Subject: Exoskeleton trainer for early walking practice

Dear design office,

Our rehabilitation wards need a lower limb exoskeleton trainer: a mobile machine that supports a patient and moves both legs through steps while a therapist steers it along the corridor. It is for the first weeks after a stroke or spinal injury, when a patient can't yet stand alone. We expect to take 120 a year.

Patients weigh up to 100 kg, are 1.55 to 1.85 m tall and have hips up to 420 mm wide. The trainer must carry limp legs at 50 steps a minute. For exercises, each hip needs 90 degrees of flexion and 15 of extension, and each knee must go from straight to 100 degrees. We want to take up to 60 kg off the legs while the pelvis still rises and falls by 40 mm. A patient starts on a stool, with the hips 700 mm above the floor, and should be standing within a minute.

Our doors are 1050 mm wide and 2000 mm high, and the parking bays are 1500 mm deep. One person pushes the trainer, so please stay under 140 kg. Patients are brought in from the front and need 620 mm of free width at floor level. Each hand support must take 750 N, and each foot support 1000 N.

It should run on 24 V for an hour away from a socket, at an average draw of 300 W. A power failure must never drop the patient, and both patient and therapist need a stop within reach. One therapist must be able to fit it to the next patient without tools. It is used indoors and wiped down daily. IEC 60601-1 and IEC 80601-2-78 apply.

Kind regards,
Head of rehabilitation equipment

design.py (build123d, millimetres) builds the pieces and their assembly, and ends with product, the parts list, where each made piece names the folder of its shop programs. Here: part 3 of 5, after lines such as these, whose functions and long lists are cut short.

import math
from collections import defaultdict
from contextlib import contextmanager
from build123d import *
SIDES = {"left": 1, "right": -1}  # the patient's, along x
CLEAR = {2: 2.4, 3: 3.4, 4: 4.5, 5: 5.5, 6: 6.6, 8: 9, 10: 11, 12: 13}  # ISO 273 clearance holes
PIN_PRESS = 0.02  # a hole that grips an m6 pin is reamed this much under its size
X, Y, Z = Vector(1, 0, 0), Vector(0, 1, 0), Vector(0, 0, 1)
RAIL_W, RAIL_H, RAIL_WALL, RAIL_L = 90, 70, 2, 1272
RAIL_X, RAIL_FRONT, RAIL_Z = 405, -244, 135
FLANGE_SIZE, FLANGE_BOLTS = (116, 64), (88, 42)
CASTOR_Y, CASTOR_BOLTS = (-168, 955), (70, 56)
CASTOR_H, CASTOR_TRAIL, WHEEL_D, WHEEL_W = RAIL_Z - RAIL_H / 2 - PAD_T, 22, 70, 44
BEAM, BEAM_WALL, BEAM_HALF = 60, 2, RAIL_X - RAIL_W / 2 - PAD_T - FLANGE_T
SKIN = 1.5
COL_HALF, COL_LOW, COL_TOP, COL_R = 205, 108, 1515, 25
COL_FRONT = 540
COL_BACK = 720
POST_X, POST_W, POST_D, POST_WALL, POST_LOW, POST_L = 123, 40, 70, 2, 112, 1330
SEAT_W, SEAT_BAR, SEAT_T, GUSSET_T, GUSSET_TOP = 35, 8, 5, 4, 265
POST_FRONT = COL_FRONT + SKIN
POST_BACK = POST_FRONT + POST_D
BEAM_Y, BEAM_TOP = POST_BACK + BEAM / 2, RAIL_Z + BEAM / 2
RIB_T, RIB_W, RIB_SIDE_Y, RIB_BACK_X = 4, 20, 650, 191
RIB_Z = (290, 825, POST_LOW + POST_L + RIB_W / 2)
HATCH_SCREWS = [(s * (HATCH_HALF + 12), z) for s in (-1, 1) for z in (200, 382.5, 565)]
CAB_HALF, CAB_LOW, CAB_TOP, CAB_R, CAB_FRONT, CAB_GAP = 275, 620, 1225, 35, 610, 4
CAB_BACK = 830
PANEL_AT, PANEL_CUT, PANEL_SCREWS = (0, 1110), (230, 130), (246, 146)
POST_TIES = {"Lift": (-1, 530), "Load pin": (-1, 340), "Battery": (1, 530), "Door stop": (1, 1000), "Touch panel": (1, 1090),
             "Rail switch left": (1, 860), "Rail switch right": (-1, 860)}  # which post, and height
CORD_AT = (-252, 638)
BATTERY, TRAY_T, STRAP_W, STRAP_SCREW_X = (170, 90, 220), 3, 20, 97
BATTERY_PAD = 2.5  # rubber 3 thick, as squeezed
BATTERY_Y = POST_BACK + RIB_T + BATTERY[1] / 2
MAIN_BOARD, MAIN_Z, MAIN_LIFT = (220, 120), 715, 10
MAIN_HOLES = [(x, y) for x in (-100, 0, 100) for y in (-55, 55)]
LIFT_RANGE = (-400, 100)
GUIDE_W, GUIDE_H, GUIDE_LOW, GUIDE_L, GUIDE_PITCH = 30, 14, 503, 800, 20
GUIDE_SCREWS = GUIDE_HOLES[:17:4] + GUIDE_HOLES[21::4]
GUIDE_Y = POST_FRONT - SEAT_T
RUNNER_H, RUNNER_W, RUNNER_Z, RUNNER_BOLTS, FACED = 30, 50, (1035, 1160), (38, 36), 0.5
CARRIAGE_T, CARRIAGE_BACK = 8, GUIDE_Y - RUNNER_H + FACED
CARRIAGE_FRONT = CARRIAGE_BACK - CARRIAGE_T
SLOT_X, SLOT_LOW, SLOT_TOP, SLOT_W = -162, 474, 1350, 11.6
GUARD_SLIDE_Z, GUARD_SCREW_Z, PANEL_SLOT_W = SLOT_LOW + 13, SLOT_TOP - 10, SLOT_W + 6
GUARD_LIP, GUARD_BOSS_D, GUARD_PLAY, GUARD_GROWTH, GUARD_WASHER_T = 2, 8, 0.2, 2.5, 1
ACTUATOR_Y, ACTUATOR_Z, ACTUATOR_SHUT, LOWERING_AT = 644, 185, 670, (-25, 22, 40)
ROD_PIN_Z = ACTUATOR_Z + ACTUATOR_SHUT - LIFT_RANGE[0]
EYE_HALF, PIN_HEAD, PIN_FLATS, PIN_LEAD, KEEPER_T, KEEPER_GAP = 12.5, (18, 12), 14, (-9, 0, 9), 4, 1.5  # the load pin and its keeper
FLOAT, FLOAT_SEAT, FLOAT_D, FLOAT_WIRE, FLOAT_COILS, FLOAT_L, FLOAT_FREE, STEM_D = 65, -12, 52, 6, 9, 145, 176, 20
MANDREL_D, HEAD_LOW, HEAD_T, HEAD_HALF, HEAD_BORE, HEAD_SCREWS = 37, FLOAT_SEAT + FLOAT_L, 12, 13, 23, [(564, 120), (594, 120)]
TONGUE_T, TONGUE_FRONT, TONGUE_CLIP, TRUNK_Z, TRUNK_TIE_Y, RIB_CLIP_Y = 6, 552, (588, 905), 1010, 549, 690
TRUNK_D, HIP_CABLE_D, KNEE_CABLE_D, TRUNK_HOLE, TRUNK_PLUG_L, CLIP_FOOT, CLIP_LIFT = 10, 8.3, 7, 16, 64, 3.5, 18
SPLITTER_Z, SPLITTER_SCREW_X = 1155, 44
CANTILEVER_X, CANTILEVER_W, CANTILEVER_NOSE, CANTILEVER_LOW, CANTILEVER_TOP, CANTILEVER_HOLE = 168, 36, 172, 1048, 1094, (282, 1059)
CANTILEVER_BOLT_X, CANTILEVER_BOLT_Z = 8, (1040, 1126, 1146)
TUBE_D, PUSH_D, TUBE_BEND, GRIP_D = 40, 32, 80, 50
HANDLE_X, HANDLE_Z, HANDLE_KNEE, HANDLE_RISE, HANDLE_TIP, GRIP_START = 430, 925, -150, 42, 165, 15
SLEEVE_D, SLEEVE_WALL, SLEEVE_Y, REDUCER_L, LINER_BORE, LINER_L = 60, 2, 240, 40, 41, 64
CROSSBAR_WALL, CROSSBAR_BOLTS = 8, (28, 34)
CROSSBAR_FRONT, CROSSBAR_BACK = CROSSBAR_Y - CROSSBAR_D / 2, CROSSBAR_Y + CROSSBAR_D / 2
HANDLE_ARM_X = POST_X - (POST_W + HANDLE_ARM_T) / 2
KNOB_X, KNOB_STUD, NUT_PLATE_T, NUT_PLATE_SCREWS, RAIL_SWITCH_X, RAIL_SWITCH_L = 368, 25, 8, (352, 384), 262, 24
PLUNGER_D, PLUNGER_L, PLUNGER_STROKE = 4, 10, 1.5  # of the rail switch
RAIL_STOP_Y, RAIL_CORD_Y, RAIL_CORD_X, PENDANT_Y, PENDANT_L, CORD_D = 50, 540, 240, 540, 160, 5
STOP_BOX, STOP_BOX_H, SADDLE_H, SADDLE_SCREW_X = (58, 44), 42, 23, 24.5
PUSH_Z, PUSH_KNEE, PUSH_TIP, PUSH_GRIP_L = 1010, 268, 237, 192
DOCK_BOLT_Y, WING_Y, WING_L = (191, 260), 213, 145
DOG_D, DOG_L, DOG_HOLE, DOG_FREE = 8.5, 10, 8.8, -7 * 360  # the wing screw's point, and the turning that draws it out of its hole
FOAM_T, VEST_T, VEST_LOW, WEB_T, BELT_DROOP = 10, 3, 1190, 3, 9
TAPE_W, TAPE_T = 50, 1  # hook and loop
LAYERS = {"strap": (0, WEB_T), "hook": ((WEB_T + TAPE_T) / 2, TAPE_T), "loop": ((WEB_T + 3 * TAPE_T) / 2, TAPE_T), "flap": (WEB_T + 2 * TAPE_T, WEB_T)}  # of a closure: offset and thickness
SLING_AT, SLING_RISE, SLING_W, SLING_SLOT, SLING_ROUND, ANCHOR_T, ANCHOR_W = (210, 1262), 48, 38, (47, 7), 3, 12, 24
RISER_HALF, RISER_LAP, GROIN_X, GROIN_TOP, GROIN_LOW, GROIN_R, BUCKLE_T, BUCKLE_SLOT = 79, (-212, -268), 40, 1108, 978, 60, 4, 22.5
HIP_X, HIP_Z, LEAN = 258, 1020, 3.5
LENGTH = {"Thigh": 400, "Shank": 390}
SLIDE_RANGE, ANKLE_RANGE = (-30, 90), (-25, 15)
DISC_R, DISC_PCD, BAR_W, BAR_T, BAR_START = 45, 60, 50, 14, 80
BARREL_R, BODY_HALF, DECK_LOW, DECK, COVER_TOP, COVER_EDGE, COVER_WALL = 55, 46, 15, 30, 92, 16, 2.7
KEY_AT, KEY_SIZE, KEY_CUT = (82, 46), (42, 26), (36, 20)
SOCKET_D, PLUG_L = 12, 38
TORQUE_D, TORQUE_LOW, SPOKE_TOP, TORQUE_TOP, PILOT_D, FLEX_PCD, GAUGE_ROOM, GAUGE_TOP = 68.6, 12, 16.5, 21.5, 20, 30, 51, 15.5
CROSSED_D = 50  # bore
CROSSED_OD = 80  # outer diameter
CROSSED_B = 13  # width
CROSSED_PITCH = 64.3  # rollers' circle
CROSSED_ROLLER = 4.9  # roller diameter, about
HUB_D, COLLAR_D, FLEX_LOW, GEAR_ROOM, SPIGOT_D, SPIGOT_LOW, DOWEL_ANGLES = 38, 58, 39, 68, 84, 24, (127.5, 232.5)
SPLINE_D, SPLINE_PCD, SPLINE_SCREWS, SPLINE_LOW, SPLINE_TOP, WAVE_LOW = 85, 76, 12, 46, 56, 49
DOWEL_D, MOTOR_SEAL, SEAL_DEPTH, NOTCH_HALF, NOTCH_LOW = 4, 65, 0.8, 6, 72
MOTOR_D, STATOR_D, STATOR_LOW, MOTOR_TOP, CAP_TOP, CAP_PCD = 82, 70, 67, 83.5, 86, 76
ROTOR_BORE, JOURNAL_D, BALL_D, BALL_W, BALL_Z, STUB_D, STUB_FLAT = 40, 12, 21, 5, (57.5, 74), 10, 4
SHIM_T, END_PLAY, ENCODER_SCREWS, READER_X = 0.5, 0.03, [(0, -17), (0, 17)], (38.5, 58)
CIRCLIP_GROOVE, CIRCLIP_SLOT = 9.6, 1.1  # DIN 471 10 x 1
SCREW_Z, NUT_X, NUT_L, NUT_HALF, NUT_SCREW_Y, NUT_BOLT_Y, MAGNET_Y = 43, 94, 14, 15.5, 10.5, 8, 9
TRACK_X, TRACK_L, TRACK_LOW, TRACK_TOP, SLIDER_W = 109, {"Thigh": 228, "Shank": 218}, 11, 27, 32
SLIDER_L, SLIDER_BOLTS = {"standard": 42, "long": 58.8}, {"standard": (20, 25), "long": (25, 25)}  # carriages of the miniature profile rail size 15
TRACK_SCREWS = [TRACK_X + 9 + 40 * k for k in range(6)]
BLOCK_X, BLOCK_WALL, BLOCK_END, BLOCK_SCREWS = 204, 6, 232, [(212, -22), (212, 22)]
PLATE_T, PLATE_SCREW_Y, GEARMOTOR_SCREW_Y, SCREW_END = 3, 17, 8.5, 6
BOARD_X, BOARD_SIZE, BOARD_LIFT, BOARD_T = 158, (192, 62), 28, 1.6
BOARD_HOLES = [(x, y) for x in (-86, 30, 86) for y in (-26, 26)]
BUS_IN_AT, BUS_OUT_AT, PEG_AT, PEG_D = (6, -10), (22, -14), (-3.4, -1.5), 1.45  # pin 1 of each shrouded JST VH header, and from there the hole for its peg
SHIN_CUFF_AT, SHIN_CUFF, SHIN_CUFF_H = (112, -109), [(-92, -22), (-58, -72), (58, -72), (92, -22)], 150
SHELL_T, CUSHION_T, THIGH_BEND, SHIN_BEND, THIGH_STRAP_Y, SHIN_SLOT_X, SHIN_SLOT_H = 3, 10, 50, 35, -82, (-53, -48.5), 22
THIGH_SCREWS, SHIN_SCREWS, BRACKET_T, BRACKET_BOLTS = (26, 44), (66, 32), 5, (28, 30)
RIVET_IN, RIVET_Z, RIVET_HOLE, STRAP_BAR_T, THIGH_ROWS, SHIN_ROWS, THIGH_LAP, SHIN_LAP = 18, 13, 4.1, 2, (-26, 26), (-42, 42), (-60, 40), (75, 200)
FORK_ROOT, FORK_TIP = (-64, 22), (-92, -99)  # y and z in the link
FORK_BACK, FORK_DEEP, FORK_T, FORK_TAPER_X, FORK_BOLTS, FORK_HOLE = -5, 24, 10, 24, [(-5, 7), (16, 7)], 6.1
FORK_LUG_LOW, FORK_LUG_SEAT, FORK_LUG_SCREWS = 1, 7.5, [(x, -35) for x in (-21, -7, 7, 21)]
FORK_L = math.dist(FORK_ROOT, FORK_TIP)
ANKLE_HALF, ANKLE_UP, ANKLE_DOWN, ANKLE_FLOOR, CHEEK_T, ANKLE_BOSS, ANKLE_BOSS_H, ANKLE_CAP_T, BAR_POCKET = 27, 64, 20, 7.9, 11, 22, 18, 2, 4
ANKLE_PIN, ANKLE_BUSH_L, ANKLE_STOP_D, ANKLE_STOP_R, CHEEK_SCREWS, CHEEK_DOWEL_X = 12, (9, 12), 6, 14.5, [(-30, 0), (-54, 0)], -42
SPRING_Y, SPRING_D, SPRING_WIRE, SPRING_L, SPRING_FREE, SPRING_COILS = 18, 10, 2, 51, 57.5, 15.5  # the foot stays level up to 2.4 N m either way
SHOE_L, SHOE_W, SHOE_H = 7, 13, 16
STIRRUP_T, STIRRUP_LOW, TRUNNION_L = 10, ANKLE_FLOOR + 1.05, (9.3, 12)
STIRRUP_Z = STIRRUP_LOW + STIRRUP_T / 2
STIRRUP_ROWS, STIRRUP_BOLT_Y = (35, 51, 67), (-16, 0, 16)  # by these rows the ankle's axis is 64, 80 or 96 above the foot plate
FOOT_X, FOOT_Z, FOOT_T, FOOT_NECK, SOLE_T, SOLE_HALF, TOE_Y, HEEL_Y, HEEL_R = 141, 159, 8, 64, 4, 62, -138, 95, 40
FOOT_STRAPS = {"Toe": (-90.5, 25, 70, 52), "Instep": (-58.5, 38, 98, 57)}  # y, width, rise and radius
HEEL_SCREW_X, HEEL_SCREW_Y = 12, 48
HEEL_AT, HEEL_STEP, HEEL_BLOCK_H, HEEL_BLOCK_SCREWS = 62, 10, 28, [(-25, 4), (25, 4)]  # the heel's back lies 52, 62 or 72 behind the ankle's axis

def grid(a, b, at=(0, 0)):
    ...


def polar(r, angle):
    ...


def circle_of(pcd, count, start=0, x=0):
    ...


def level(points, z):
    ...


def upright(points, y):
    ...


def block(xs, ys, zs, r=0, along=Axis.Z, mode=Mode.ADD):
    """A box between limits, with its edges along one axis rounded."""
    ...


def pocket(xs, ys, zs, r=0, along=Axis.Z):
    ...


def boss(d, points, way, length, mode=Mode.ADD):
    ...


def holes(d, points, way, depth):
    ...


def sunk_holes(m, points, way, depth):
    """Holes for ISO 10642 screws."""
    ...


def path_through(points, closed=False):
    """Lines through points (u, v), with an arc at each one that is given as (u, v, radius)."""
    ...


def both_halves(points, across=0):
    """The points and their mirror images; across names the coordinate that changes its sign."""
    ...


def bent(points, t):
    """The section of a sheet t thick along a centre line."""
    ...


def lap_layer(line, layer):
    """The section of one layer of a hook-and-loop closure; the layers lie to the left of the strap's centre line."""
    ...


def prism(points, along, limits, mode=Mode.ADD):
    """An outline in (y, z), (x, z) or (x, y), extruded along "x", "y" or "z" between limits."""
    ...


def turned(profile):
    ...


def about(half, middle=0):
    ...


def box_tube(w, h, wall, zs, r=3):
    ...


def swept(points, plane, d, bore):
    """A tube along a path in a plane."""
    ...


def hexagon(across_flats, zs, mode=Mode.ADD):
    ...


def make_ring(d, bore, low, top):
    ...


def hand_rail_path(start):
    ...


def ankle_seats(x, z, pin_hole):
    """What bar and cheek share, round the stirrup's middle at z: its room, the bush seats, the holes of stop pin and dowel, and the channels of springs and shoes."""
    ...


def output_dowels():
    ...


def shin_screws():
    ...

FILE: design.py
def fork_frame():
    """The fork on its lug: x from root to tip, z forward."""
    along = Vector(0, *FORK_TIP) - Vector(0, *FORK_ROOT)
    return facing((0, *FORK_ROOT), along.cross(X), along)


def make_shin_fork():
    """It deepens toward the root with the moment that the knee drive's peak torque gives."""
    end, front = FORK_L + 5, FORK_BACK + FORK_DEEP
    with BuildPart() as fork:
        prism(both_halves([(55, 3.2, 3.1), (28, 8, 20), (-13, 8), (-13, 15, 1.5), (22, 15, 40), (82, 4, 80), (end, 4, 2)], 1), "z", (FORK_BACK, front))
        prism([(FORK_TAPER_X, front), (end, FORK_BACK + FORK_T), (end, front)], "y", about(15), Mode.SUBTRACT)
        holes(FORK_HOLE, upright(FORK_BOLTS, 15), -Y, 8)
        holes(6, upright(FORK_BOLTS, -15), Y, 8)
        holes(CLEAR[4], [(FORK_L, 4, 0)], -Y, 8)
    return fork.part


def make_fork_lug():
    """Its foot lies on the chassis' inner face, and its tongue against the chassis' edge."""
    nose, heel = -85, -BAR_W / 2 - 1
    with BuildPart() as lug:
        prism(both_halves([(29, heel, 3), (29, -BODY_HALF - 6, 3), (8, -BODY_HALF - 6, 5.2), (8, nose, 2)]), "z", (FORK_LUG_LOW, DECK_LOW))
        prism(both_halves([(8, -BODY_HALF), (8, nose, 2)]), "z", (DECK_LOW, 37))
        holes(CLEAR[6], level(FORK_LUG_SCREWS, DECK_LOW), -Z, DECK_LOW)
        holes(11, level(FORK_LUG_SCREWS, FORK_LUG_SEAT), -Z, FORK_LUG_SEAT)
        holes(FORK_HOLE, [spot(fork_frame(), p) for p in upright(FORK_BOLTS, 8)], heading(fork_frame(), -Y), 16)
    return lug.part


def make_shin_plate():
    """It reaches under both straps, which close on it; the shell is screwed to it there."""
    x, back = FORK_TIP[1] - SHIN_CUFF_AT[1], SHIN_CUFF[1][1] - SHELL_T / 2
    front, top = back - BRACKET_T, SHIN_ROWS[1] + TAPE_W / 2
    with BuildPart() as plate:
        prism(both_halves([(-58, 14, 4), (-39, 14, 7.2), (-39, top, 1.5), (39, top, 1.5)], 1), "y", (front, back))
        pocket(SHIN_SLOT_X, (front, back), about(SHIN_SLOT_H / 2), 2.1, Axis.Y)
        for s in (-1, 1):
            block(about(10, x), (FORK_TIP[0] - 6, front), (s * 4, s * 11), 2, Axis.Y)
        holes(5, upright(shin_screws(), back), -Y, BRACKET_T)
        holes(CLEAR[4], [(x, FORK_TIP[0], 11)], -Z, 7)
        holes(4, [(x, FORK_TIP[0], -11)], Z, 7)
    return plate.part


# Ankle and foot

def make_ankle_cheek():
    with BuildPart() as cheek:
        prism(both_halves([(-ANKLE_UP + 2, ANKLE_HALF, 6), (ANKLE_DOWN, ANKLE_HALF, 12)], 1), "z", (0, CHEEK_T))
        boss(ANKLE_BOSS, [(0, 0, 0)], Z, ANKLE_BOSS_H)
        ankle_seats(0, STIRRUP_Z - BAR_T, ANKLE_STOP_D + PIN_PRESS)
        sunk_holes(5, level(CHEEK_SCREWS, CHEEK_T), -Z, CHEEK_T)
    return cheek.part


def make_ankle_cap():
    with BuildPart() as cap:
        boss(ANKLE_BOSS, [(0, 0, 0)], Z, ANKLE_CAP_T)
    return cap.part


def make_spring_shoe():
    """Its channel's end stops it where the foot is level, so that neither spring works against the other."""
    with BuildPart() as shoe:
        boss(SHOE_W, [(-SHOE_W / 2, 0, -SHOE_H / 2)], Z, SHOE_H)
        pocket((-SHOE_W, -SHOE_L), about(SHOE_W), about(SHOE_H))
    return shoe.part


def make_stirrup_left(grinding_stock=0):
    low, high = ANKLE_RANGE
    spare, inner_end = math.degrees(0.25 / ANKLE_STOP_R), (0, 0, -TRUNNION_L[0])
    with BuildPart() as stirrup:
        prism(both_halves([(-13, 9.8, 9), (0, 9.8, 3.1), (0, 24, 0.5), (STIRRUP_ROWS[-1] + 7.5, 24, 7)], 1), "z", (0, STIRRUP_T))
        with BuildSketch():  # the slot's ends are the ankle's stops
            SlotArc(Edge.make_three_point_arc(*(polar(ANKLE_STOP_R, a) for a in (low + spare, 0, high - spare))), ANKLE_STOP_D + 0.5)
        extrude(amount=STIRRUP_T, mode=Mode.SUBTRACT)
        boss(ANKLE_PIN - 0.02 + grinding_stock, [inner_end], Z, STIRRUP_T + sum(TRUNNION_L))  # trunnions, f7
        holes(6, [inner_end], Z, 12)
        holes(6, [(x, y, 0) for x in STIRRUP_ROWS for y in STIRRUP_BOLT_Y], Z, STIRRUP_T)
    return stirrup.part


def make_stirrup_right(grinding_stock=0):
    return mirror(make_stirrup_left(grinding_stock), Plane.XZ)


def make_ankle_spring():
    return make_ring(SPRING_D, SPRING_D - 2 * SPRING_WIRE, 0, SPRING_L)


def foot_plan():
    return both_halves([(SOLE_HALF, TOE_Y, 36), (SOLE_HALF, HEEL_Y, HEEL_R)])


def strap_screws(strap):
    """Where a strap is screwed to the foot plate's edge, as (points, the way out)."""
    z, ys = FOOT_T / 2, about(FOOT_STRAPS[strap][1] / 4, FOOT_STRAPS[strap][0]) if strap in FOOT_STRAPS else [HEEL_SCREW_Y]
    sides = [([(s * SOLE_HALF, y, z) for y in ys], X * s) for s in (-1, 1)]
    return sides if strap in FOOT_STRAPS else [*sides, ([(x, HEEL_Y, z) for x in about(HEEL_SCREW_X)], Y)]


def stirrup_bolts():
    return [(STIRRUP_ROWS[0], y) for y in STIRRUP_BOLT_Y]


def make_foot_plate_left():
    to_foot = Pos(-FOOT_X, 0, -FOOT_Z) * leg_frame(1) * Pos(sum(LENGTH.values()), 0, STIRRUP_LOW - FOOT_T)
    top = spot(to_foot, (STIRRUP_ROWS[0] - 8, 0, FOOT_T / 2))
    heel = top.X - (top.Z - FOOT_T / 2) * math.tan(math.radians(LEAN))
    with BuildPart() as plate:
        prism(foot_plan(), "z", (0, FOOT_T))
        pocket((SOLE_HALF - 12, SOLE_HALF + 10), about(FOOT_NECK / 2 + FOOT_T), (0, FOOT_T), 3)  # relief for the bend
        prism(bent([(0, FOOT_T / 2), (heel, FOOT_T / 2, 2 * FOOT_T), (top.X, top.Z)], FOOT_T), "y", about(FOOT_NECK / 2))
        for ys in ((-118, -46), (-30, 42)):  # windows for lightness, on the side away from the neck
            pocket((-44, -10), ys, (0, FOOT_T), 16)
        holes(CLEAR[6], [spot(to_foot, p) for p in stirrup_bolts()], heading(to_foot, Z), FOOT_T)
        holes(5, [(x, y + HEEL_AT + k * HEEL_STEP, 0) for x, y in HEEL_BLOCK_SCREWS for k in (-1, 0, 1)], Z, FOOT_T)
        for strap in (*FOOT_STRAPS, "Heel"):
            for points, out in strap_screws(strap):
                holes(4, points, -out, 12)
    return plate.part


def make_foot_plate_right():
    return mirror(make_foot_plate_left(), Plane.YZ)


def make_sole():
    with BuildPart() as sole:
        prism(foot_plan(), "z", (-SOLE_T, 0))
    return sole.part


def make_heel_block():
    """The heel lies in its hollow."""
    with BuildPart() as cup:
        prism([(-34, -12), (34, -12), (34, 18, 14), (-34, 18, 14)], "z", (0, HEEL_BLOCK_H))
        holes(2 * HEEL_R, [(0, -HEEL_R, 0)], Z, HEEL_BLOCK_H)
        fillet(cup.edges().filter_by(Axis.Z).group_by(Axis.Y)[0], 3)
        holes(CLEAR[5], level(HEEL_BLOCK_SCREWS, 0), Z, HEEL_BLOCK_H)
    return cup.part


def foot_arch(name, layer):
    """Of the four layers over the foot, the strap is screwed down on one side and the flap on the other."""
    y, width, rise, r = FOOT_STRAPS[name]
    near, far = -SOLE_HALF - WEB_T / 2, SOLE_HALF + WEB_T / 2 - LAYERS["flap"][0]
    ends = [2 - SOLE_T if layer == fixed else rise - r - 3 for fixed in ("strap", "flap")]
    with BuildPart() as arch:
        prism(lap_layer([(near, ends[0]), (near, rise, r), (far, rise, r), (far, ends[1])], layer), "y", about(width / 2))
        for points, out in strap_screws(name):
            holes(CLEAR[4], [Vector(p) - Y * y for p in points], out, WEB_T)
    return arch.part


def make_toe_strap():
    return foot_arch("Toe", "strap")


def make_toe_flap():
    return foot_arch("Toe", "flap")


def make_instep_strap():
    return foot_arch("Instep", "strap")


def make_instep_flap():
    return foot_arch("Instep", "flap")

def make_heel_strap():
    with BuildPart() as strap:
        prism(bent(both_halves([(SOLE_HALF + WEB_T / 2, FOOT_NECK / 2 + FOOT_T), (SOLE_HALF + WEB_T / 2, HEEL_Y + WEB_T / 2, HEEL_R + WEB_T / 2)]), WEB_T), "z", (2 - SOLE_T, 45))
        for points, out in strap_screws("Heel"):
            holes(CLEAR[4], points, out, WEB_T)
    return strap.part


# Boards

def bare_board(size, spots):
    with BuildPart() as board:
        block(about(size[0] / 2), about(size[1] / 2), (0, BOARD_T))
        holes(3.2, level(spots, 0), Z, BOARD_T)
    return board.part


def make_joint_board():
    blank = bare_board(BOARD_SIZE, BOARD_HOLES)
    with BuildPart() as board:
        add(blank)
        holes(PEG_D, [Vector(at) + Vector(PEG_AT) for at in (BUS_IN_AT, BUS_OUT_AT)], Z, BOARD_T)
    return board.part


def make_main_board():
    return bare_board(MAIN_BOARD, MAIN_HOLES)



HEADS = {"Cap": {3: (5.5, 3), 4: (7, 4), 5: (8.5, 5), 6: (10, 6), 8: (13, 8), 10: (16, 10)},
         "Button": {3: (5.7, 1.65), 4: (7.6, 2.2), 5: (9.5, 2.75), 6: (10.5, 3.3), 8: (14, 4.4)}, "Pan": {2: (4, 1.6)}, "Flanged": {4: (9.4, 2.2)}}
STANDARDS = {"Cap": "ISO4762", "Button": "ISO7380", "Sunk": "ISO10642", "Hex": "ISO4017", "Pan": "ISO7045"}
PITCH = {2: 0.4, 3: 0.5, 4: 0.7, 5: 0.8, 6: 1, 8: 1.25, 10: 1.5, 12: 1.75}


def make_screw(kind, m, length):
    shank = [(0, -length), (m, -length, m / 10)]
    with BuildPart() as screw:
        if kind == "Hex":
            turned([*shank, (m, 0), (0, 0)])
            hexagon(13, (0, 5.3))
        elif kind == "Sunk":
            turned([*shank, (m, -0.62 * m), (2.24 * m, 0), (0, 0)])
            hexagon(0.6 * m, (-0.4 * m, 0), Mode.SUBTRACT)
        else:
            d, h = HEADS[kind][m]
            crown = [(d, h, m / 10)] if kind == "Cap" else [(d, 0.2 * h), (0.85 * d, 0.65 * h), (0.5 * d, h)]
            turned([*shank, (m, 0), (d, 0), *crown, (0, h)])
            hexagon((0.8 if kind == "Cap" else 0.6) * m, (0.4 * h, h), Mode.SUBTRACT)
    return screw.part


def make_round(profile):
    with BuildPart() as part:
        turned(profile)
    return part.part


def make_hand_screw(m, length):
    """Its flat head is knurled, and is turned without a tool."""
    d, h = {5: (20, 4), 8: (30, 6)}[m]
    return make_round([(0, -length), (m, -length, m / 10), (m, 0), (d, 0, 0.5), (d, h, 0.5), (0, h)])


def make_dowel(d, length):
    return make_round([(0, 0), (d, 0, 0.4), (d, length, 0.4), (0, length)])


def make_flanged_bush(length):
    return make_round([(ANKLE_PIN + 0.03, 1 - length), (ANKLE_PIN + 2, 1 - length, 0.3), (ANKLE_PIN + 2, 0), (20, 0), (20, 1), (ANKLE_PIN + 0.03, 1)])


def make_rivet(grip):
    return make_round([(0, 2.4), (7, 2.4, 1.5), (7, 0), (4, 0), (4, -grip), (7, -grip), (7, -grip - 2.4, 1.5), (0, -grip - 2.4)])


def make_tape(length):
    with BuildPart() as tape:
        block(about(length / 2), about(TAPE_T / 2), about(TAPE_W / 2))
    return tape.part


def make_standoff(m, length, stud):
    with BuildPart() as standoff:
        hexagon(1.5 * m + 1, (0, length))
        boss(m, [(0, 0, 0)], -Z, stud)
        holes(m, [(0, 0, length)], -Z, 7)
    return standoff.part


def make_end_cap():
    with BuildPart() as cap:
        block(about(RAIL_W / 2), about(RAIL_H / 2), (0, 4), 3)
        box_tube(RAIL_W - 2 * RAIL_WALL, RAIL_H - 2 * RAIL_WALL, 2.5, (-16, 0), 1)
    return cap.part


def make_tube_plug():
    grip, head, hollow = LINER_BORE + 0.08, LINER_BORE + 4, LINER_BORE - 4  # tight in the liner
    return make_round([(0, 0), (hollow, 0), (hollow, -10), (grip, -10, 1), (grip, 0), (head, 0), (head, 3, 1), (0, 3)])


def make_star_knob(d, hub, neck, m, stud):
    with BuildPart() as knob:
        with BuildSketch(Plane.XY.offset(neck)) as star:
            Circle(d / 2)
            with PolarLocations(0.56 * d, 7):
                Circle(0.15 * d, mode=Mode.SUBTRACT)
            fillet(star.vertices(), 0.06 * d)
        extrude(amount=d / 3)
        turned([(0, -stud), (m, -stud, 0.8), (m, 0), (hub, 0), (hub, neck), (0, neck)])
    return knob.part


def make_castor_plate():
    with BuildPart() as plate:
        block(about(45), about(37), (-3, 0), 6)
        holes(CLEAR[8], level(grid(*CASTOR_BOLTS), 0), -Z, 3)
        boss(54, [(0, 0, -3)], -Z, 8)
    return plate.part


def make_castor_fork():
    axle, half = (CASTOR_TRAIL, WHEEL_D / 2 - CASTOR_H), WHEEL_W / 2 + 5
    with BuildPart() as fork:
        prism([(-20, -12), (30, -12), (36, -30, 20), (axle[0] + 10, axle[1] - 12, 9), (axle[0] - 9, axle[1] - 12, 9), (-20, -22, 10)], "x", about(half))
        pocket(about(half - 3), (-30, 50), (-80, -15))
        boss(60, [(0, 0, -11.2)], -Z, 3.8)
        boss(8, [(-half - 11, *axle)], X, 2 * half + 22)
        for xs in ((half, half + 7), (-half - 7, -half)):
            prism([(axle[0] + y, axle[1] + z) for y, z in circle_of(16, 6)], "x", xs)
    return fork.part


def make_brake_castor_fork():
    plain = make_castor_fork()
    with BuildPart() as fork:
        add(plain)
        prism(bent([(25, -13.5), (55, -13.5, 12), (72, -27, 8), (92, -25)], 3), "x", about(17))
    return fork.part


def make_castor_wheel():
    with BuildPart() as wheel:
        Cylinder(WHEEL_D / 2, WHEEL_W)
        fillet(wheel.edges().filter_by(GeomType.CIRCLE), 7)
        Cylinder(10, WHEEL_W + 3.6)
        Hole(4.1)
    return wheel.part


def rail_section(w, h, play=0):
    a, b = w / 2 + play, 0.42 * w + play
    return both_halves([(a, 0), (a, 0.45 * h), (b, 0.58 * h), (b, 0.68 * h), (a, 0.8 * h), (a, h + play)])


def make_profile_rail(w, h, length, spots, m, sink):
    with BuildPart() as rail:
        prism(rail_section(w, h), "x", (0, length))
        holes(CLEAR[m], [(x, 0, h) for x in spots], -Z, h)
        holes(HEADS["Cap"][m][0] + 0.5, [(x, 0, h) for x in spots], -Z, sink)
    return rail.part


def make_runner(w, h, size, bolts, m, deep):
    length, wide, high = size
    with BuildPart() as runner:
        block(about(length / 2 - 7), about(wide / 2), (4, high))
        block(about(length / 2), about(wide / 2 - 0.5), (4, high - 0.6))
        prism(rail_section(w, h, 0.1), "x", about(length / 2), Mode.SUBTRACT)
        holes(m, level(grid(*bolts), high), -Z, deep)
    return runner.part


def make_link_rail(link):
    return make_profile_rail(15, 10, TRACK_L[link], [x - TRACK_X for x in TRACK_SCREWS], 3, 4.5)


def make_link_runner(kind):
    return make_runner(15, 10, (SLIDER_L[kind], SLIDER_W, TRACK_TOP - TRACK_LOW), SLIDER_BOLTS[kind], 3, 4)


def make_actuator_case():
    with BuildPart() as case:
        block(about(25), (-25, 69), (18, 63), 24)
        boss(42, [(0, 45, 63)], Z, 92)
        boss(38, [(0, 0, 63)], Z, ACTUATOR_SHUT - 85)
        prism(both_halves([(13, 18), (13, -13, 12)]), "x", about(EYE_HALF))
        pocket(about(3.1), about(14), (-14, 14))
        holes(10.2, [(-13, 0, 0)], X, 26)
        holes(25.3, [(0, 0, 61)], Z, ACTUATOR_SHUT)
        holes(8, [LOWERING_AT], X, 12)
    return case.part


def make_actuator_rod():
    with BuildPart() as rod:
        boss(25, [(0, 0, 12.5)], -Z, ACTUATOR_SHUT - 51)
        pocket(about(3.05), about(13), (-14, 13))
        holes(10.04, [(-13, 0, 0)], X, 26)
    return rod.part


def make_spring_pin():
    with BuildPart() as pin:
        turned([(6, 0), (10.08, 0, 1), (10.08, 36, 1), (6, 36)])
        pocket((0, 6), about(0.4), (0, 36))
    return pin.part


def make_blanking_plug():
    """Its four barbed fingers snap behind the sheet."""
    with BuildPart() as plug:
        turned([(0, 0), (14, 0), (14, -7), (15.4, -7), (16.8, -SKIN - 0.05), (15.9, -SKIN - 0.05), (15.9, 0), (20, 0), (20, 1.2, 0.4), (0, 1.2)])
        pocket(about(3), about(9), (-7, 0))
        pocket(about(9), about(3), (-7, 0))
    return plug.part


def make_load_pin():
    d, h = PIN_HEAD
    with BuildPart() as pin:
        turned([(0, h), (d, h, 0.5), (d, 0, 0.5), (10, 0), (10, -25.3), (8, -25.3), (8, -26.35), (10, -26.35), (10, -30, 1), (0, -30)])
        block(about(d), about(PIN_FLATS / 2), (-30, h), mode=Mode.INTERSECT)
    return pin.part


def make_e_clip():
    with BuildPart() as clip:
        turned([(8, 0), (16, 0), (16, 1), (8, 1)])
        pocket((0, 9), about(3.4), (0, 1))
    return clip.part


def foam_grip(points, plane, tube):
    path = plane * path_through(points)
    with BuildPart() as grip:
        swept(points, plane, GRIP_D, tube - 1)
        boss(GRIP_D, [path @ 1], path % 1, 8)
        fillet(grip.edges().filter_by(GeomType.CIRCLE).sort_by(Axis(path @ 1, path % 1))[-1], 6)
    return grip.part


def make_hand_grip():
    return foam_grip(hand_rail_path(GRIP_START), Plane.YZ, TUBE_D)


def make_push_grip():
    return foam_grip([(0, -PUSH_GRIP_L), (0, 0)], Plane.YZ, PUSH_D)


def make_rail_switch():
    nose = CROSSBAR_WALL - 0.5
    with BuildPart() as switch:
        turned([(0, -RAIL_SWITCH_L), (12, -RAIL_SWITCH_L, 1), (12, 0), (10, 0), (10, nose, 0.8), (0, nose)])
        hexagon(14, (-5, 0))
        holes(PLUNGER_D + 0.1, [(0, 0, nose)], -Z, PLUNGER_L)
    return switch.part


def make_rail_switch_plunger():
    with BuildPart() as plunger:
        boss(PLUNGER_D, [(0, 0, 0)], -Z, PLUNGER_L)
        fillet(plunger.edges().sort_by(Axis.Z)[-1], PLUNGER_D / 2 - 0.2)
    return plunger.part


def make_wing_screw():
    with BuildPart() as screw:
        turned([(0, 0), (DOG_D, 0, 1), (DOG_D, -DOG_L), (12, -DOG_L), (12, -WING_L), (17, -WING_L), (20, -WING_L - 26, 2), (0, -WING_L - 26)])
        prism(both_halves([(7, -WING_L - 9), (33, -WING_L - 18, 6), (30, -WING_L - 34, 6), (7, -WING_L - 25)]), "y", about(4))
    return screw.part


def clip_eye(d):
    return d / 2 + 8, 0, d / 2 + 2


def make_cable_clip(d):
    x, _, z = clip_eye(d)
    with BuildPart() as clip:
        block((-6, x), about(6), (0, CLIP_FOOT))
        boss(d + 3.6, [(x, -6, z)], Y, 12)
        holes(d, [(x, -6, z)], Y, 12)
        holes(CLEAR[4], [(0, 0, 0)], Z, 4)
    return clip.part


def make_tie_mount():
    with BuildPart() as mount:
        block(about(9.5), about(9.5), (0, 1.5), 1)
        block(about(2.5), about(4), (0, 4.6))
        pocket(about(3), about(2.2), (1.5, 3.2))
    return mount.part


def make_cable_bush(d, hole, wall):
    return make_round([(d, -wall - 2), (hole, -wall - 2, 0.8), (hole, 0), (hole + 5, 0), (hole + 3, 5), (d, 5)])


def make_leg_socket():  # IEC 61076-2-111, M12 L-coded
    return make_round([(0, -9.5), (SOCKET_D, -9.5, 0.5), (SOCKET_D, 0), (16, 0), (16, 2), (SOCKET_D, 2), (SOCKET_D, 10, 0.5), (0, 10)])


def make_leg_plug():
    return make_round([(SOCKET_D, 2), (15, 2), (15, 14), (13, 14), (14, 28), (9.5, PLUG_L), (0, PLUG_L), (0, 11), (SOCKET_D, 11)])


def make_trunk_plug():  # M23
    return make_round([(23, 2), (28, 2), (28, 20), (25, 20), (25, 48), (16, TRUNK_PLUG_L), (0, TRUNK_PLUG_L), (0, 11), (23, 11)])


SPLITTER_PORTS = {"left": ((22, -30, 0), -Y, SOCKET_D), "right": ((-22, -30, 0), -Y, SOCKET_D), "trunk": ((0, -17, -15), -Z, 23)}


def make_splitter():
    with BuildPart() as splitter:
        block(about(36), (-32, 0), about(17), 3, Axis.Y)
        block(about(SPLITTER_SCREW_X + 6), (-4, 0), about(8), 3, Axis.Y)
        holes(CLEAR[4], [(x, 0, 0) for x in about(SPLITTER_SCREW_X)], -Y, 4)
        for at, out, d in SPLITTER_PORTS.values():
            boss(d, [at], out, 10)
    return splitter.part


def make_battery():
    with BuildPart() as battery:
        block(about(BATTERY[0] / 2), about(BATTERY[1] / 2), (0, BATTERY[2]))
        fillet(battery.edges(), 5)
    return battery.part


def make_touch_panel():
    with BuildPart() as panel:
        block(about(PANEL_SCREWS[0] / 2 + 8), about(PANEL_SCREWS[1] / 2 + 8), (0, 9), 8)
        block(about(PANEL_CUT[0] / 2), about(PANEL_CUT[1] / 2), (-25, 0), 3)
        pocket(about(110), about(62), (8.5, 9))
        holes(4, level(grid(*PANEL_SCREWS), 0), Z, 7)
    return panel.part


def make_panel_unit(head):
    """A unit for a 22 mm panel hole, with that head."""
    return make_round([(0, -32), (20, -32), (20, -14), (22, -14), (22, 0), (29, 0), (29, 3), *head])


def make_panel_nut():
    with BuildPart() as nut:
        hexagon(27, (0, 4))
        holes(22, [(0, 0, 0)], Z, 4)
    return nut.part


def make_lock_nut(m, across_flats, body, height):
    with BuildPart() as nut:
        hexagon(across_flats, (0, body))
        turned([(0, body), (0.94 * across_flats, body), (0.8 * across_flats, height), (0, height)])
        holes(m, [(0, 0, 0)], Z, height)
    return nut.part


def make_clinch_nut():
    return make_round([(4, -0.9), (5.4, -0.9), (5.4, 0), (7.9, 0), (7.9, 2), (4, 2)])


def make_buckle():
    with BuildPart() as buckle:
        block(about(25), (-BUCKLE_T, 0), about(31), 6, Axis.Y)
        block(about(21), (-10, 0), about(16), 6, Axis.Y)
        for z in about(BUCKLE_SLOT):
            pocket(about(SLING_W / 2 + 1), (-BUCKLE_T, 0), about(3.5, z), 1, Axis.Y)
    return buckle.part


def make_hand_control():
    with BuildPart() as control:
        block(about(11), about(26), (-PENDANT_L, -SLEEVE_D / 2 - 2), 12, Axis.X)
        boss(SLEEVE_D + 7, [(0, -12, 0)], Y, 24)
        holes(SLEEVE_D, [(0, -12, 0)], Y, 24)
        pocket(about(19), about(12), (0, SLEEVE_D))
        boss(16, [(11, 0, z) for z in (-105, -132)], X, 1)
    return control.part


def make_stop_box():
    with BuildPart() as case:
        block(about(STOP_BOX[0] / 2), about(STOP_BOX[1] / 2), (0.5, STOP_BOX_H), 5)
        holes(TUBE_D, [(0, -STOP_BOX[1] / 2, 0)], Y, STOP_BOX[1])
        holes(4, [(x, 0, 0) for x in about(SADDLE_SCREW_X)], Z, 12)
        holes(18, [(0, 0, STOP_BOX_H)], -Z, 3)
        holes(20, [(0, 0, STOP_BOX_H - 3)], Z, 1.5)  # the head's collar is shut in under the lid
    return case.part


def make_stop_saddle():
    with BuildPart() as saddle:
        block(about(STOP_BOX[0] / 2), about(STOP_BOX[1] / 2), (-SADDLE_H, -0.5), 5)
        holes(TUBE_D, [(0, -STOP_BOX[1] / 2, 0)], Y, STOP_BOX[1])
        for d, depth in ((CLEAR[4], SADDLE_H), (7.6, 2)):
            holes(d, [(x, 0, -SADDLE_H) for x in about(SADDLE_SCREW_X)], Z, depth)
    return saddle.part


def make_stop_head():
    return make_round([(0, 0), (20, 0), (20, 1.5), (18, 1.5), (18, 8), (30, 8, 1), (30, 18, 3), (0, 18)])


def make_length_keys():
    with BuildPart() as keys:
        block(about(KEY_SIZE[0] / 2), about(KEY_SIZE[1] / 2), (0, 1.5), 1.5)
        block(about(KEY_CUT[0] / 2 - 0.3), about(KEY_CUT[1] / 2 - 0.6), (-6, 0), 2)
        for s in (-1, 1):
            prism([(s * 7, -5), (s * 14, 0), (s * 7, 5)], "z", (1.5, 2.3))
    return keys.part


def make_crossed_outer_ring():
    p, h, c = CROSSED_PITCH / 2, CROSSED_ROLLER * 0.707, CROSSED_B / 2
    with BuildPart() as ring:
        with BuildSketch(Plane.XZ):
            with BuildLine():  # the V is the rollers' track
                Polyline((p + 0.25, 0), (CROSSED_OD / 2, 0), (CROSSED_OD / 2, CROSSED_B), (p + 0.25, CROSSED_B), (p + 0.25, c + h), (p + 0.25 + h, c), (p + 0.25, c - h), close=True)
            make_face()
        revolve(axis=Axis.Z)
        chamfer(ring.edges().filter_by(GeomType.CIRCLE).group_by(SortBy.RADIUS)[-1], CROSSED_B * 0.05)
        with BuildSketch(Plane.XZ):  # the seam of the split ring
            with Locations((CROSSED_OD / 2, c)):
                Rectangle(0.8, CROSSED_B * 0.04)
        revolve(axis=Axis.Z, mode=Mode.SUBTRACT)
    return ring.part


def make_crossed_inner_ring():
    p, h, c = CROSSED_PITCH / 2, CROSSED_ROLLER * 0.707, CROSSED_B / 2
    with BuildPart() as ring:
        with BuildSketch(Plane.XZ):
            with BuildLine():
                Polyline((CROSSED_D / 2, 0), (p - 0.25, 0), (p - 0.25, c - h), (p, c - h), (p + h, c), (p, c + h), (p - 0.25, c + h), (p - 0.25, CROSSED_B), (CROSSED_D / 2, CROSSED_B), close=True)
            make_face()
        revolve(axis=Axis.Z)
        chamfer(ring.edges().filter_by(GeomType.CIRCLE).group_by(SortBy.RADIUS)[0], CROSSED_B * 0.05)
    return ring.part


def make_circular_spline():
    with BuildPart() as ring:
        turned([(64, SPLINE_LOW), (SPLINE_D, SPLINE_LOW, 0.5), (SPLINE_D, SPLINE_TOP, 0.5), (64, SPLINE_TOP)])
        holes(CLEAR[3], level(circle_of(SPLINE_PCD, SPLINE_SCREWS), SPLINE_TOP), -Z, 10)
        holes(6, level(circle_of(SPLINE_PCD, SPLINE_SCREWS), SPLINE_TOP), -Z, 3.5)
    return ring.part


def make_flexspline():
    with BuildPart() as cup:
        turned([(PILOT_D, FLEX_LOW, 0.5), (40, FLEX_LOW), (40, FLEX_LOW + 0.6), (63.4, FLEX_LOW + 0.6, 1), (63.4, SPLINE_TOP), (61.8, SPLINE_TOP), (61.8, FLEX_LOW + 1.4, 0.6),
                (40, FLEX_LOW + 1.4), (40, FLEX_LOW + 4), (PILOT_D, FLEX_LOW + 4)])
        holes(CLEAR[5], level(circle_of(FLEX_PCD, 6), FLEX_LOW), Z, 4)
        holes(DOWEL_D, level(output_dowels(), FLEX_LOW), Z, 3.5)
    return cup.part


def make_wave_generator():
    with BuildPart() as plug:
        turned([(STUB_D, WAVE_LOW), (61.2, WAVE_LOW, 0.4), (61.2, SPLINE_TOP, 0.4), (STUB_D, SPLINE_TOP, 0.4)])
        block((STUB_FLAT + 0.03, STUB_D), about(4), (WAVE_LOW, SPLINE_TOP))
    return plug.part


def make_stator():
    low, top = STATOR_LOW, STATOR_LOW + 10
    return make_round([(51, low), (53.6, low), (53.6, low - 5, 1), (66, low - 5, 1), (66, low), (STATOR_D, low, 0.3), (STATOR_D, top), (66, top), (66, top + 5, 1),
                       (53.6, top + 5, 1), (53.6, top), (51, top)])


def make_race(d, bore, wide):
    return make_round([(bore, 0, 0.3), (d, 0, 0.3), (d, wide, 0.3), (bore, wide, 0.3)])


def make_rotor_encoder():
    with BuildPart() as encoder:
        block(about(11), about(21), (0, 1), 4)
        block(about(11), about(12), (1, 2.8))
        pocket((-3, 15), about(3), (0, 3), 2.9)
        block((-7.5, -3.5), about(2), (-1.8, 0))
        holes(CLEAR[2], level(ENCODER_SCREWS, 0), Z, 1)
    return encoder.part


def make_torque_gauges():
    with BuildPart() as gauges:
        block(about(GAUGE_ROOM / 2 - 1), about(1.8), (TORQUE_LOW - 0.3, TORQUE_LOW))
        boss(PILOT_D - 2, [(0, 0, TORQUE_LOW - 0.3)], Z, GAUGE_TOP - TORQUE_LOW + 0.3)
    return gauges.part


def make_circlip():
    with BuildPart() as ring:
        boss(12.5, [(0, 0.35, 0)], Z, 1)
        block(about(4.2), (-7.8, -3), (0, 1), 1)
        holes(CIRCLIP_GROOVE, [(0, 0, 0)], Z, 1)
        pocket(about(1.2), (-8, 0), (0, 1))
        holes(1.5, [(x, -6, 0) for x in about(2.7)], Z, 1)
    return ring.part


def make_output_reader():
    with BuildPart() as reader:
        block(READER_X, about(6), (DECK_LOW, DECK_LOW + 5), 3.2)
        boss(6.4, [(READER_X[1] - 4, 0, DECK_LOW + 5)], Z, DECK - DECK_LOW - 4)
    return reader.part


def make_lead_screw():
    return make_round([(0, 59), (10, 59, 1), (10, BLOCK_X - 5), (SCREW_END, BLOCK_X - 5), (SCREW_END, BLOCK_END - 9, 0.5), (0, BLOCK_END - 9)])


def make_lead_nut():
    with BuildPart() as nut:
        block(about(8), about(14.5), (-4, 0), 4)
        boss(13.95, [(0, 0, 0)], Z, NUT_L)
        holes(10, [(0, 0, -4)], Z, NUT_L + 4)
        holes(CLEAR[3], [(0, y, -4) for y in about(NUT_SCREW_Y)], Z, 4)
    return nut.part


def make_gear_motor():
    with BuildPart() as motor:
        turned([(4.2, -2.5), (7, -2.5), (7, 0), (25, 0), (25, 19), (24.4, 19), (24.4, 48, 1), (0, 48), (0, 6), (4.2, 6)])
        holes(3, [(0, y, 0) for y in about(GEARMOTOR_SCREW_Y)], Z, 6)
    return motor.part


# Fitting: each call places copies on a body, and is a step of the order of assembly.
# Screws are class 10.9 or 12.9; all that go into metal, but for hand screws and those of covers, door and hatch, take medium thread locker.

PLACES, BODIES, JOINS, ORDER = defaultdict(list), defaultdict(list), [], [[]]
JOINTS, DRIVES, COUPLES, STOPS, SPRINGS, FOLLOWERS, SLINGS, TOOLS, WHEELS, HARNESSES = [], [], [], [], [], [], [], [], [], []
HOME = Location()


def spot(frame, point):
    return (frame * Pos(Vector(point))).position


def heading(frame, way):
    return spot(frame, way) - frame.position


def facing(at, z, x=None):
    return Location(Plane(at, x_dir=x, z_dir=z))


def leg_frame(s):
    c, n = polar(1, LEAN)
    return facing((s * HIP_X, 0, HIP_Z), (s * c, 0, -n), (-s * n, 0, -c))


def link_frame(s, link):
    return leg_frame(s) * Pos(LENGTH["Thigh"] * (link == "Shank"), 0, 0)


def latest(piece, back=0):
    return f"{piece}-{len(PLACES[piece]) - back}"


def place(piece, where, body):
    PLACES[piece].append(where)
    BODIES[body].append(latest(piece))
    return latest(piece)


def step(names, way=None, travel=80, **words):
    ORDER[-1].append({"put": names, **({"from": way, "travel": travel} if way is not None else {}), **words})


def fit(piece, where, body, way=None, travel=80, along=None, **joins):
    name = place(piece, where, body)
    step([name], way, travel, **({"along": along} if along else {}))
    JOINS.extend([name, other, how] for how, others in joins.items() for other in ([others] if isinstance(others, str) else others))
    return name


def screws(size, points, out, body, frame=HOME):
    kind, thread = size.split()
    names = [place(f"{kind} screw {thread}", frame * facing(p, out), body) for p in points]
    step(names, heading(frame, out), int(thread.split("x")[1]) + 8)
    return names


@contextmanager
def group(name, way=None, travel=150, **words):
    """What is fitted inside is built aside, and comes as one."""
    ORDER.append([])
    yield
    steps = ORDER.pop()
    ORDER[-1].append({"group": name, "steps": steps})
    step(["@" + name], way, travel, **words)


def joint(name, kind, on, moves, at, axis, **words):
    JOINTS.append({"name": name, "type": kind, "on": on, "moves": moves, "at": at, "axis": axis, **words})


def fit_frame():
    beam = fit("Cross beam", facing((0, BEAM_Y, RAIL_Z), X, Y), "frame")
    for s in (1, -1):  # MIG fillet welds throughout the frame
        fit("Beam flange", facing((s * BEAM_HALF, BEAM_Y, RAIL_Z), X * s, Y), "frame", X * s, weld=beam)
    posts = [fit("Post", Pos(x, POST_FRONT + POST_D / 2, POST_LOW), "frame", -Y, weld=beam) for x in about(POST_X)]
    for s, post in zip((-1, 1), posts):
        fit("Rail seat", facing((s * POST_X, POST_FRONT, GUIDE_LOW), -Y, Z), "frame", -Y, weld=post)
        fit("Post gusset", Pos(s * (POST_X - (POST_W + GUSSET_T) / 2), POST_BACK, 0), "frame", X * -s, weld=[post, beam])
        arm = fit("Handle arm", Pos(s * HANDLE_ARM_X, 0, HANDLE_Z), "frame", X * -s, weld=post)
        fit("Bar flange", facing((s * HANDLE_ARM_X, CROSSBAR_FRONT, HANDLE_Z), -Y, X), "frame", Y, weld=arm)
    for z in RIB_Z[:2]:
        fit("Rib", Pos(0, 0, z), "frame", Y, 120, weld=posts)
    fit("Top rib", Pos(0, 0, RIB_Z[2]), "frame", Z, weld=posts)
    fit("Actuator lug", facing((SLOT_X, ACTUATOR_Y, BEAM_TOP), X, Y), "frame", Z, weld=beam)
    fit("Pin keeper", facing((SLOT_X + EYE_HALF + KEEPER_GAP, ACTUATOR_Y, BEAM_TOP), X, Y), "frame", Z, weld=beam)
    fit("Battery tray", Pos(0, BATTERY_Y, BEAM_TOP), "frame", Z, weld=beam)
    fit("Board tray", MAIN_FRAME * Pos(0, 0, -MAIN_LIFT - TRAY_T), "frame", Y, weld=posts)


def fit_base_rail(side, s):
    x = s * RAIL_X
    with group(f"{side} base rail", X * s):
        rail = fit("Base rail", facing((x, RAIL_FRONT, RAIL_Z), Y, X), "frame")
        fit("Rail pad", facing((x - s * RAIL_W / 2, BEAM_Y, RAIL_Z), X * -s, Y), "frame", X * -s, weld=rail)
        for y in CASTOR_Y:
            fit("Castor pad", Pos(x, y, CASTOR_H), "frame", -Z, weld=rail)
    screws("Cap M8x16", [(s * BEAM_HALF, y, z) for y, z in grid(*FLANGE_BOLTS, (BEAM_Y, RAIL_Z))], X * -s, "frame")
    for end, y, way, mouth in zip(("front", "rear"), CASTOR_Y, (-Y, Y), (RAIL_FRONT, RAIL_FRONT + RAIL_L)):
        fit("End cap", facing((x, mouth, RAIL_Z), way, X), "frame", way, press=rail)  # it grips by its ribs
        kind = "Castor" if end == "front" else "Brake castor"
        top, fork, wheel = Pos(x, y, CASTOR_H) * Rot(0, 0, 180), f"{side} {end} castor", f"{side} {end} wheel"
        axle = spot(top, (0, CASTOR_TRAIL, WHEEL_D / 2 - CASTOR_H))
        castor = [place(f"{kind} plate", top, "frame"), place(f"{kind} fork", top, fork), place(f"{kind} wheel", facing(axle, X), wheel)]
        step(castor, -Z)
        screws("Hex M8x12", level(grid(*CASTOR_BOLTS), -3), -Z, "frame", top)
        joint(fork, "hinge", "frame", fork, top.position, Z)
        joint(wheel, "hinge", fork, wheel, axle, X)
        WHEELS.append([wheel, castor[2]])


def fit_hood():
    with group("hood", -Y, 220):
        front = fit("Column front", Pos(0, COL_FRONT, 0), "frame")
        for side, s in SIDES.items():  # TIG corner seams, ground flush
            fit(f"Column side {side}", Pos(0, POST_FRONT, 0), "frame", X * s, 220, weld=front)
        JOINS.append([*(latest(f"Column side {side}") for side in SIDES), "weld"])
        fit("Slot guard", facing((SLOT_X, COL_FRONT, 0), -Y, X), "frame", -Y)
        washer = facing((SLOT_X, COL_FRONT + GUARD_LIP, GUARD_SLIDE_Z), Y)
        fit("Guard washer", washer, "frame", Y, 20)
        screws("Button M4x10", [spot(washer, Z * GUARD_WASHER_T), (SLOT_X, POST_FRONT, GUARD_SCREW_Z)], Y, "frame")


def fit_clip(piece, frame, body, length):
    fit(piece, frame, body, heading(frame, Z), 15)
    screws(f"Button M4x{length}", [(0, 0, CLIP_FOOT)], Z, body, frame)


MAIN_FRAME = facing((0, POST_BACK + TRAY_T + MAIN_LIFT, MAIN_Z), Y, -X)
TONGUE_CLIP_FRAME = facing((SLOT_X - TONGUE_T / 2 - CLIP_LIFT, *TONGUE_CLIP), -X, -Y)
RIB_CLIP_FRAME = facing((SKIN + RIB_T - COL_HALF, RIB_CLIP_Y, RIB_Z[1]), X, Y)
SPLITTER_FRAME = Pos(0, CARRIAGE_FRONT, SPLITTER_Z)


def fit_lift():
    for x in about(POST_X):
        fit("Lift rail", facing((x, GUIDE_Y, GUIDE_LOW), -Y, Z), "frame", -Y)
        screws("Cap M5x16", [(x, GUIDE_Y - GUIDE_H + 6, GUIDE_LOW + z) for z in GUIDE_SCREWS], -Y, "frame")
        for z in RUNNER_Z:
            fit("Lift runner", facing((x, GUIDE_Y, z), -Y, Z), "carriage", Z, 520)
    with group("carriage", path=[Z * -70, Y * -220]):
        plate = fit("Carriage plate", Pos(0, CARRIAGE_FRONT, 0), "carriage")
        fit("Lift tongue", Pos(SLOT_X, 0, 0), "carriage", Y, weld=plate)
        for s in (1, -1):
            fit("Cantilever", Pos(s * CANTILEVER_X, 0, 0), "carriage", -Y)
            screws("Cap M8x25", [(s * (CANTILEVER_X + CANTILEVER_BOLT_X), CARRIAGE_BACK, z) for z in CANTILEVER_BOLT_Z], Y, "carriage")
        fit("Trunk bush", facing((SLOT_X, CARRIAGE_FRONT, TRUNK_Z), -Y), "carriage", -Y, 20, press=plate)  # a lip catches behind the hole, as on the cord's bush
    screws("Cap M5x16", [(u, CARRIAGE_FRONT, v) for x in about(POST_X) for z in RUNNER_Z for u, v in grid(*RUNNER_BOLTS, (x, z))], -Y, "carriage")
    fit("Splitter", SPLITTER_FRAME, "carriage", -Y)
    screws("Button M4x10", [(x, -4, 0) for x in about(SPLITTER_SCREW_X)], -Y, "carriage", SPLITTER_FRAME)
    with group("tongue clip", -X, 6.4):
        fit("Clip standoff", TONGUE_CLIP_FRAME * Pos(0, 0, -CLIP_LIFT), "carriage")
        fit_clip("Trunk clip", TONGUE_CLIP_FRAME, "carriage", 10)
    fit_clip("Trunk clip", RIB_CLIP_FRAME, "frame", 8)

def fit_actuator():
    base, top = Pos(SLOT_X, ACTUATOR_Y, ACTUATOR_Z), Pos(SLOT_X, ACTUATOR_Y, ROD_PIN_Z)
    with group("actuator", Y, 130):
        actuator = [place("Lift actuator", base, "frame"), place("Actuator rod", top, "rod")]
        step(actuator)
        guide = fit("Spring guide", top, "rod", Z)
        fit("Rod pin", top * facing((-18, 0, 0), X), "rod", X, 40, press=guide)
        spring = fit("Float spring", top * Pos(0, 0, FLOAT_SEAT), "rod", Z, 160)
        with group("spring head", Z):
            head = fit("Spring head", top, "carriage")
            fit("Float bush", top * Pos(0, 0, HEAD_LOW), "carriage", Z, press=head)
        washer = fit("Float washer", top * Pos(0, 0, HEAD_LOW + HEAD_T), "rod", Z)
        screws("Button M8x16", [(0, 0, HEAD_LOW + HEAD_T + 3)], Z, "rod", top)
    eye = base * facing((EYE_HALF, 0, 0), X, -Y)
    pin = place("Load pin", eye, "frame")
    step([pin], path=[X * 31, Y * 90])
    fit("Pin clip", eye * Pos(0, 0, -26.33), "frame", Y, 20, snap=pin)
    screws("Cap M8x25", [(SLOT_X - HEAD_HALF, y, ROD_PIN_Z + z) for y, z in HEAD_SCREWS], -X, "carriage")
    for y, z in HEAD_SCREWS:
        fit("Blanking plug", facing((-COL_HALF, y, ROD_PIN_Z + z), -X), "frame", -X, 20, snap="Column side right-1")
    fit("Lowering knob", base * facing(LOWERING_AT, -X), "frame", -X)  # it winds the lift down without power
    # The lowest place is for a seated patient; with straight legs the soles reach the floor first. The float then sets their load, the load pin reads it and stops
    # the lift, and the rod can't pull.
    joint("lift", "slide", "frame", "rod", top.position, Z, range=LIFT_RANGE, after={f"{side} {j}": 80 for side in SIDES for j in ("hip", "knee")})
    joint("float", "slide", "rod", "carriage", spot(top, Z * HEAD_LOW), Z, range=(-FLOAT, 0))
    STOPS.extend({"joint": "float", "at": end, "between": [head, other]} for end, other in ((-FLOAT, guide), (0, washer)))
    SPRINGS.append({"copy": spring, "from": ["rod", spot(top, Z * FLOAT_SEAT)], "to": ["carriage", spot(top, Z * HEAD_LOW)]})
    DRIVES.append({"joint": "lift", "by": actuator, "rated": 4000, "peak": 4000, "speed": 10, "brake": True})  # it holds by its self-locking screw


def fit_electrics():
    step([place("Short standoff", MAIN_FRAME * Pos(x, y, -MAIN_LIFT), "frame") for x, y in MAIN_HOLES], Y)
    for s, z in POST_TIES.values():
        fit("Tie mount", facing((s * POST_X, POST_BACK, z), Y, X), "frame", Y, 120, glue=latest("Post", s < 0))
    fit("Main board", MAIN_FRAME, "frame", Y, 120)
    screws("Button M3x6", level(MAIN_HOLES, BOARD_T), Z, "frame", MAIN_FRAME)


def fit_cabinet():
    with group("cabinet", Y, 150):
        back = fit("Column back", Pos(0, COL_BACK - SKIN, 0), "frame")
        for at in upright(HATCH_SCREWS, COL_BACK - SKIN):
            fit("Clinch nut", facing(at, -Y), "frame", -Y, 10, press=back)
        walls = [fit(f"Cabinet side {side}", Pos(0, CAB_FRONT + SKIN, 0), "frame", Y, 130, weld=back) for side in SIDES]
        wings = [fit(f"Cabinet wing {side}", Pos(0, CAB_FRONT, 0), "frame", -Y, weld=wall) for side, wall in zip(SIDES, walls)]
        for z, up in ((CAB_LOW + SKIN, 1), (CAB_TOP - SKIN, -1)):
            fit("Door ledge", facing((0, CAB_BACK - SKIN, z), Z * up, X * -up), "frame", Y, weld=walls)
        fit("Cord bush", facing((CORD_AT[0], CAB_FRONT, CORD_AT[1]), -Y), "frame", -Y, press=wings[1])
        fit("Cord bush", facing((RAIL_CORD_X, CAB_FRONT, HANDLE_Z), -Y), "frame", -Y, press=wings[0])
    screws("Button M4x6", [(x, COL_BACK, z) for x in about(RIB_BACK_X) for z in RIB_Z], Y, "frame")
    for s in (1, -1):
        screws("Button M4x6", [(s * COL_HALF, RIB_SIDE_Y, z) for z in RIB_Z[::2]], X * s, "frame")


def fit_battery():
    """It goes in, and is changed, through the hatch."""
    step([place("Battery", Pos(0, BATTERY_Y, BEAM_TOP + TRAY_T), "frame")], path=[Z * 25, Y * 130])
    rib = facing((0, POST_BACK + RIB_T, RIB_Z[0]), Y, X)
    with group("battery strap", Y, 130):
        strap = fit("Battery strap", rib, "frame")
        for x in about(BATTERY[0] / 2 - 16):
            fit("Battery pad", rib * Pos(x, 0, BATTERY[1] + BATTERY_PAD), "frame", -Y, 110, glue=strap)
    screws("Button M4x6", [(x, POST_BACK + RIB_T + SKIN, RIB_Z[0]) for x in about(STRAP_SCREW_X)], Y, "frame")
    fit("Battery hatch", Pos(0, COL_BACK, 0), "frame", Y)
    screws("Button M4x6", upright(HATCH_SCREWS, COL_BACK + SKIN), Y, "frame")
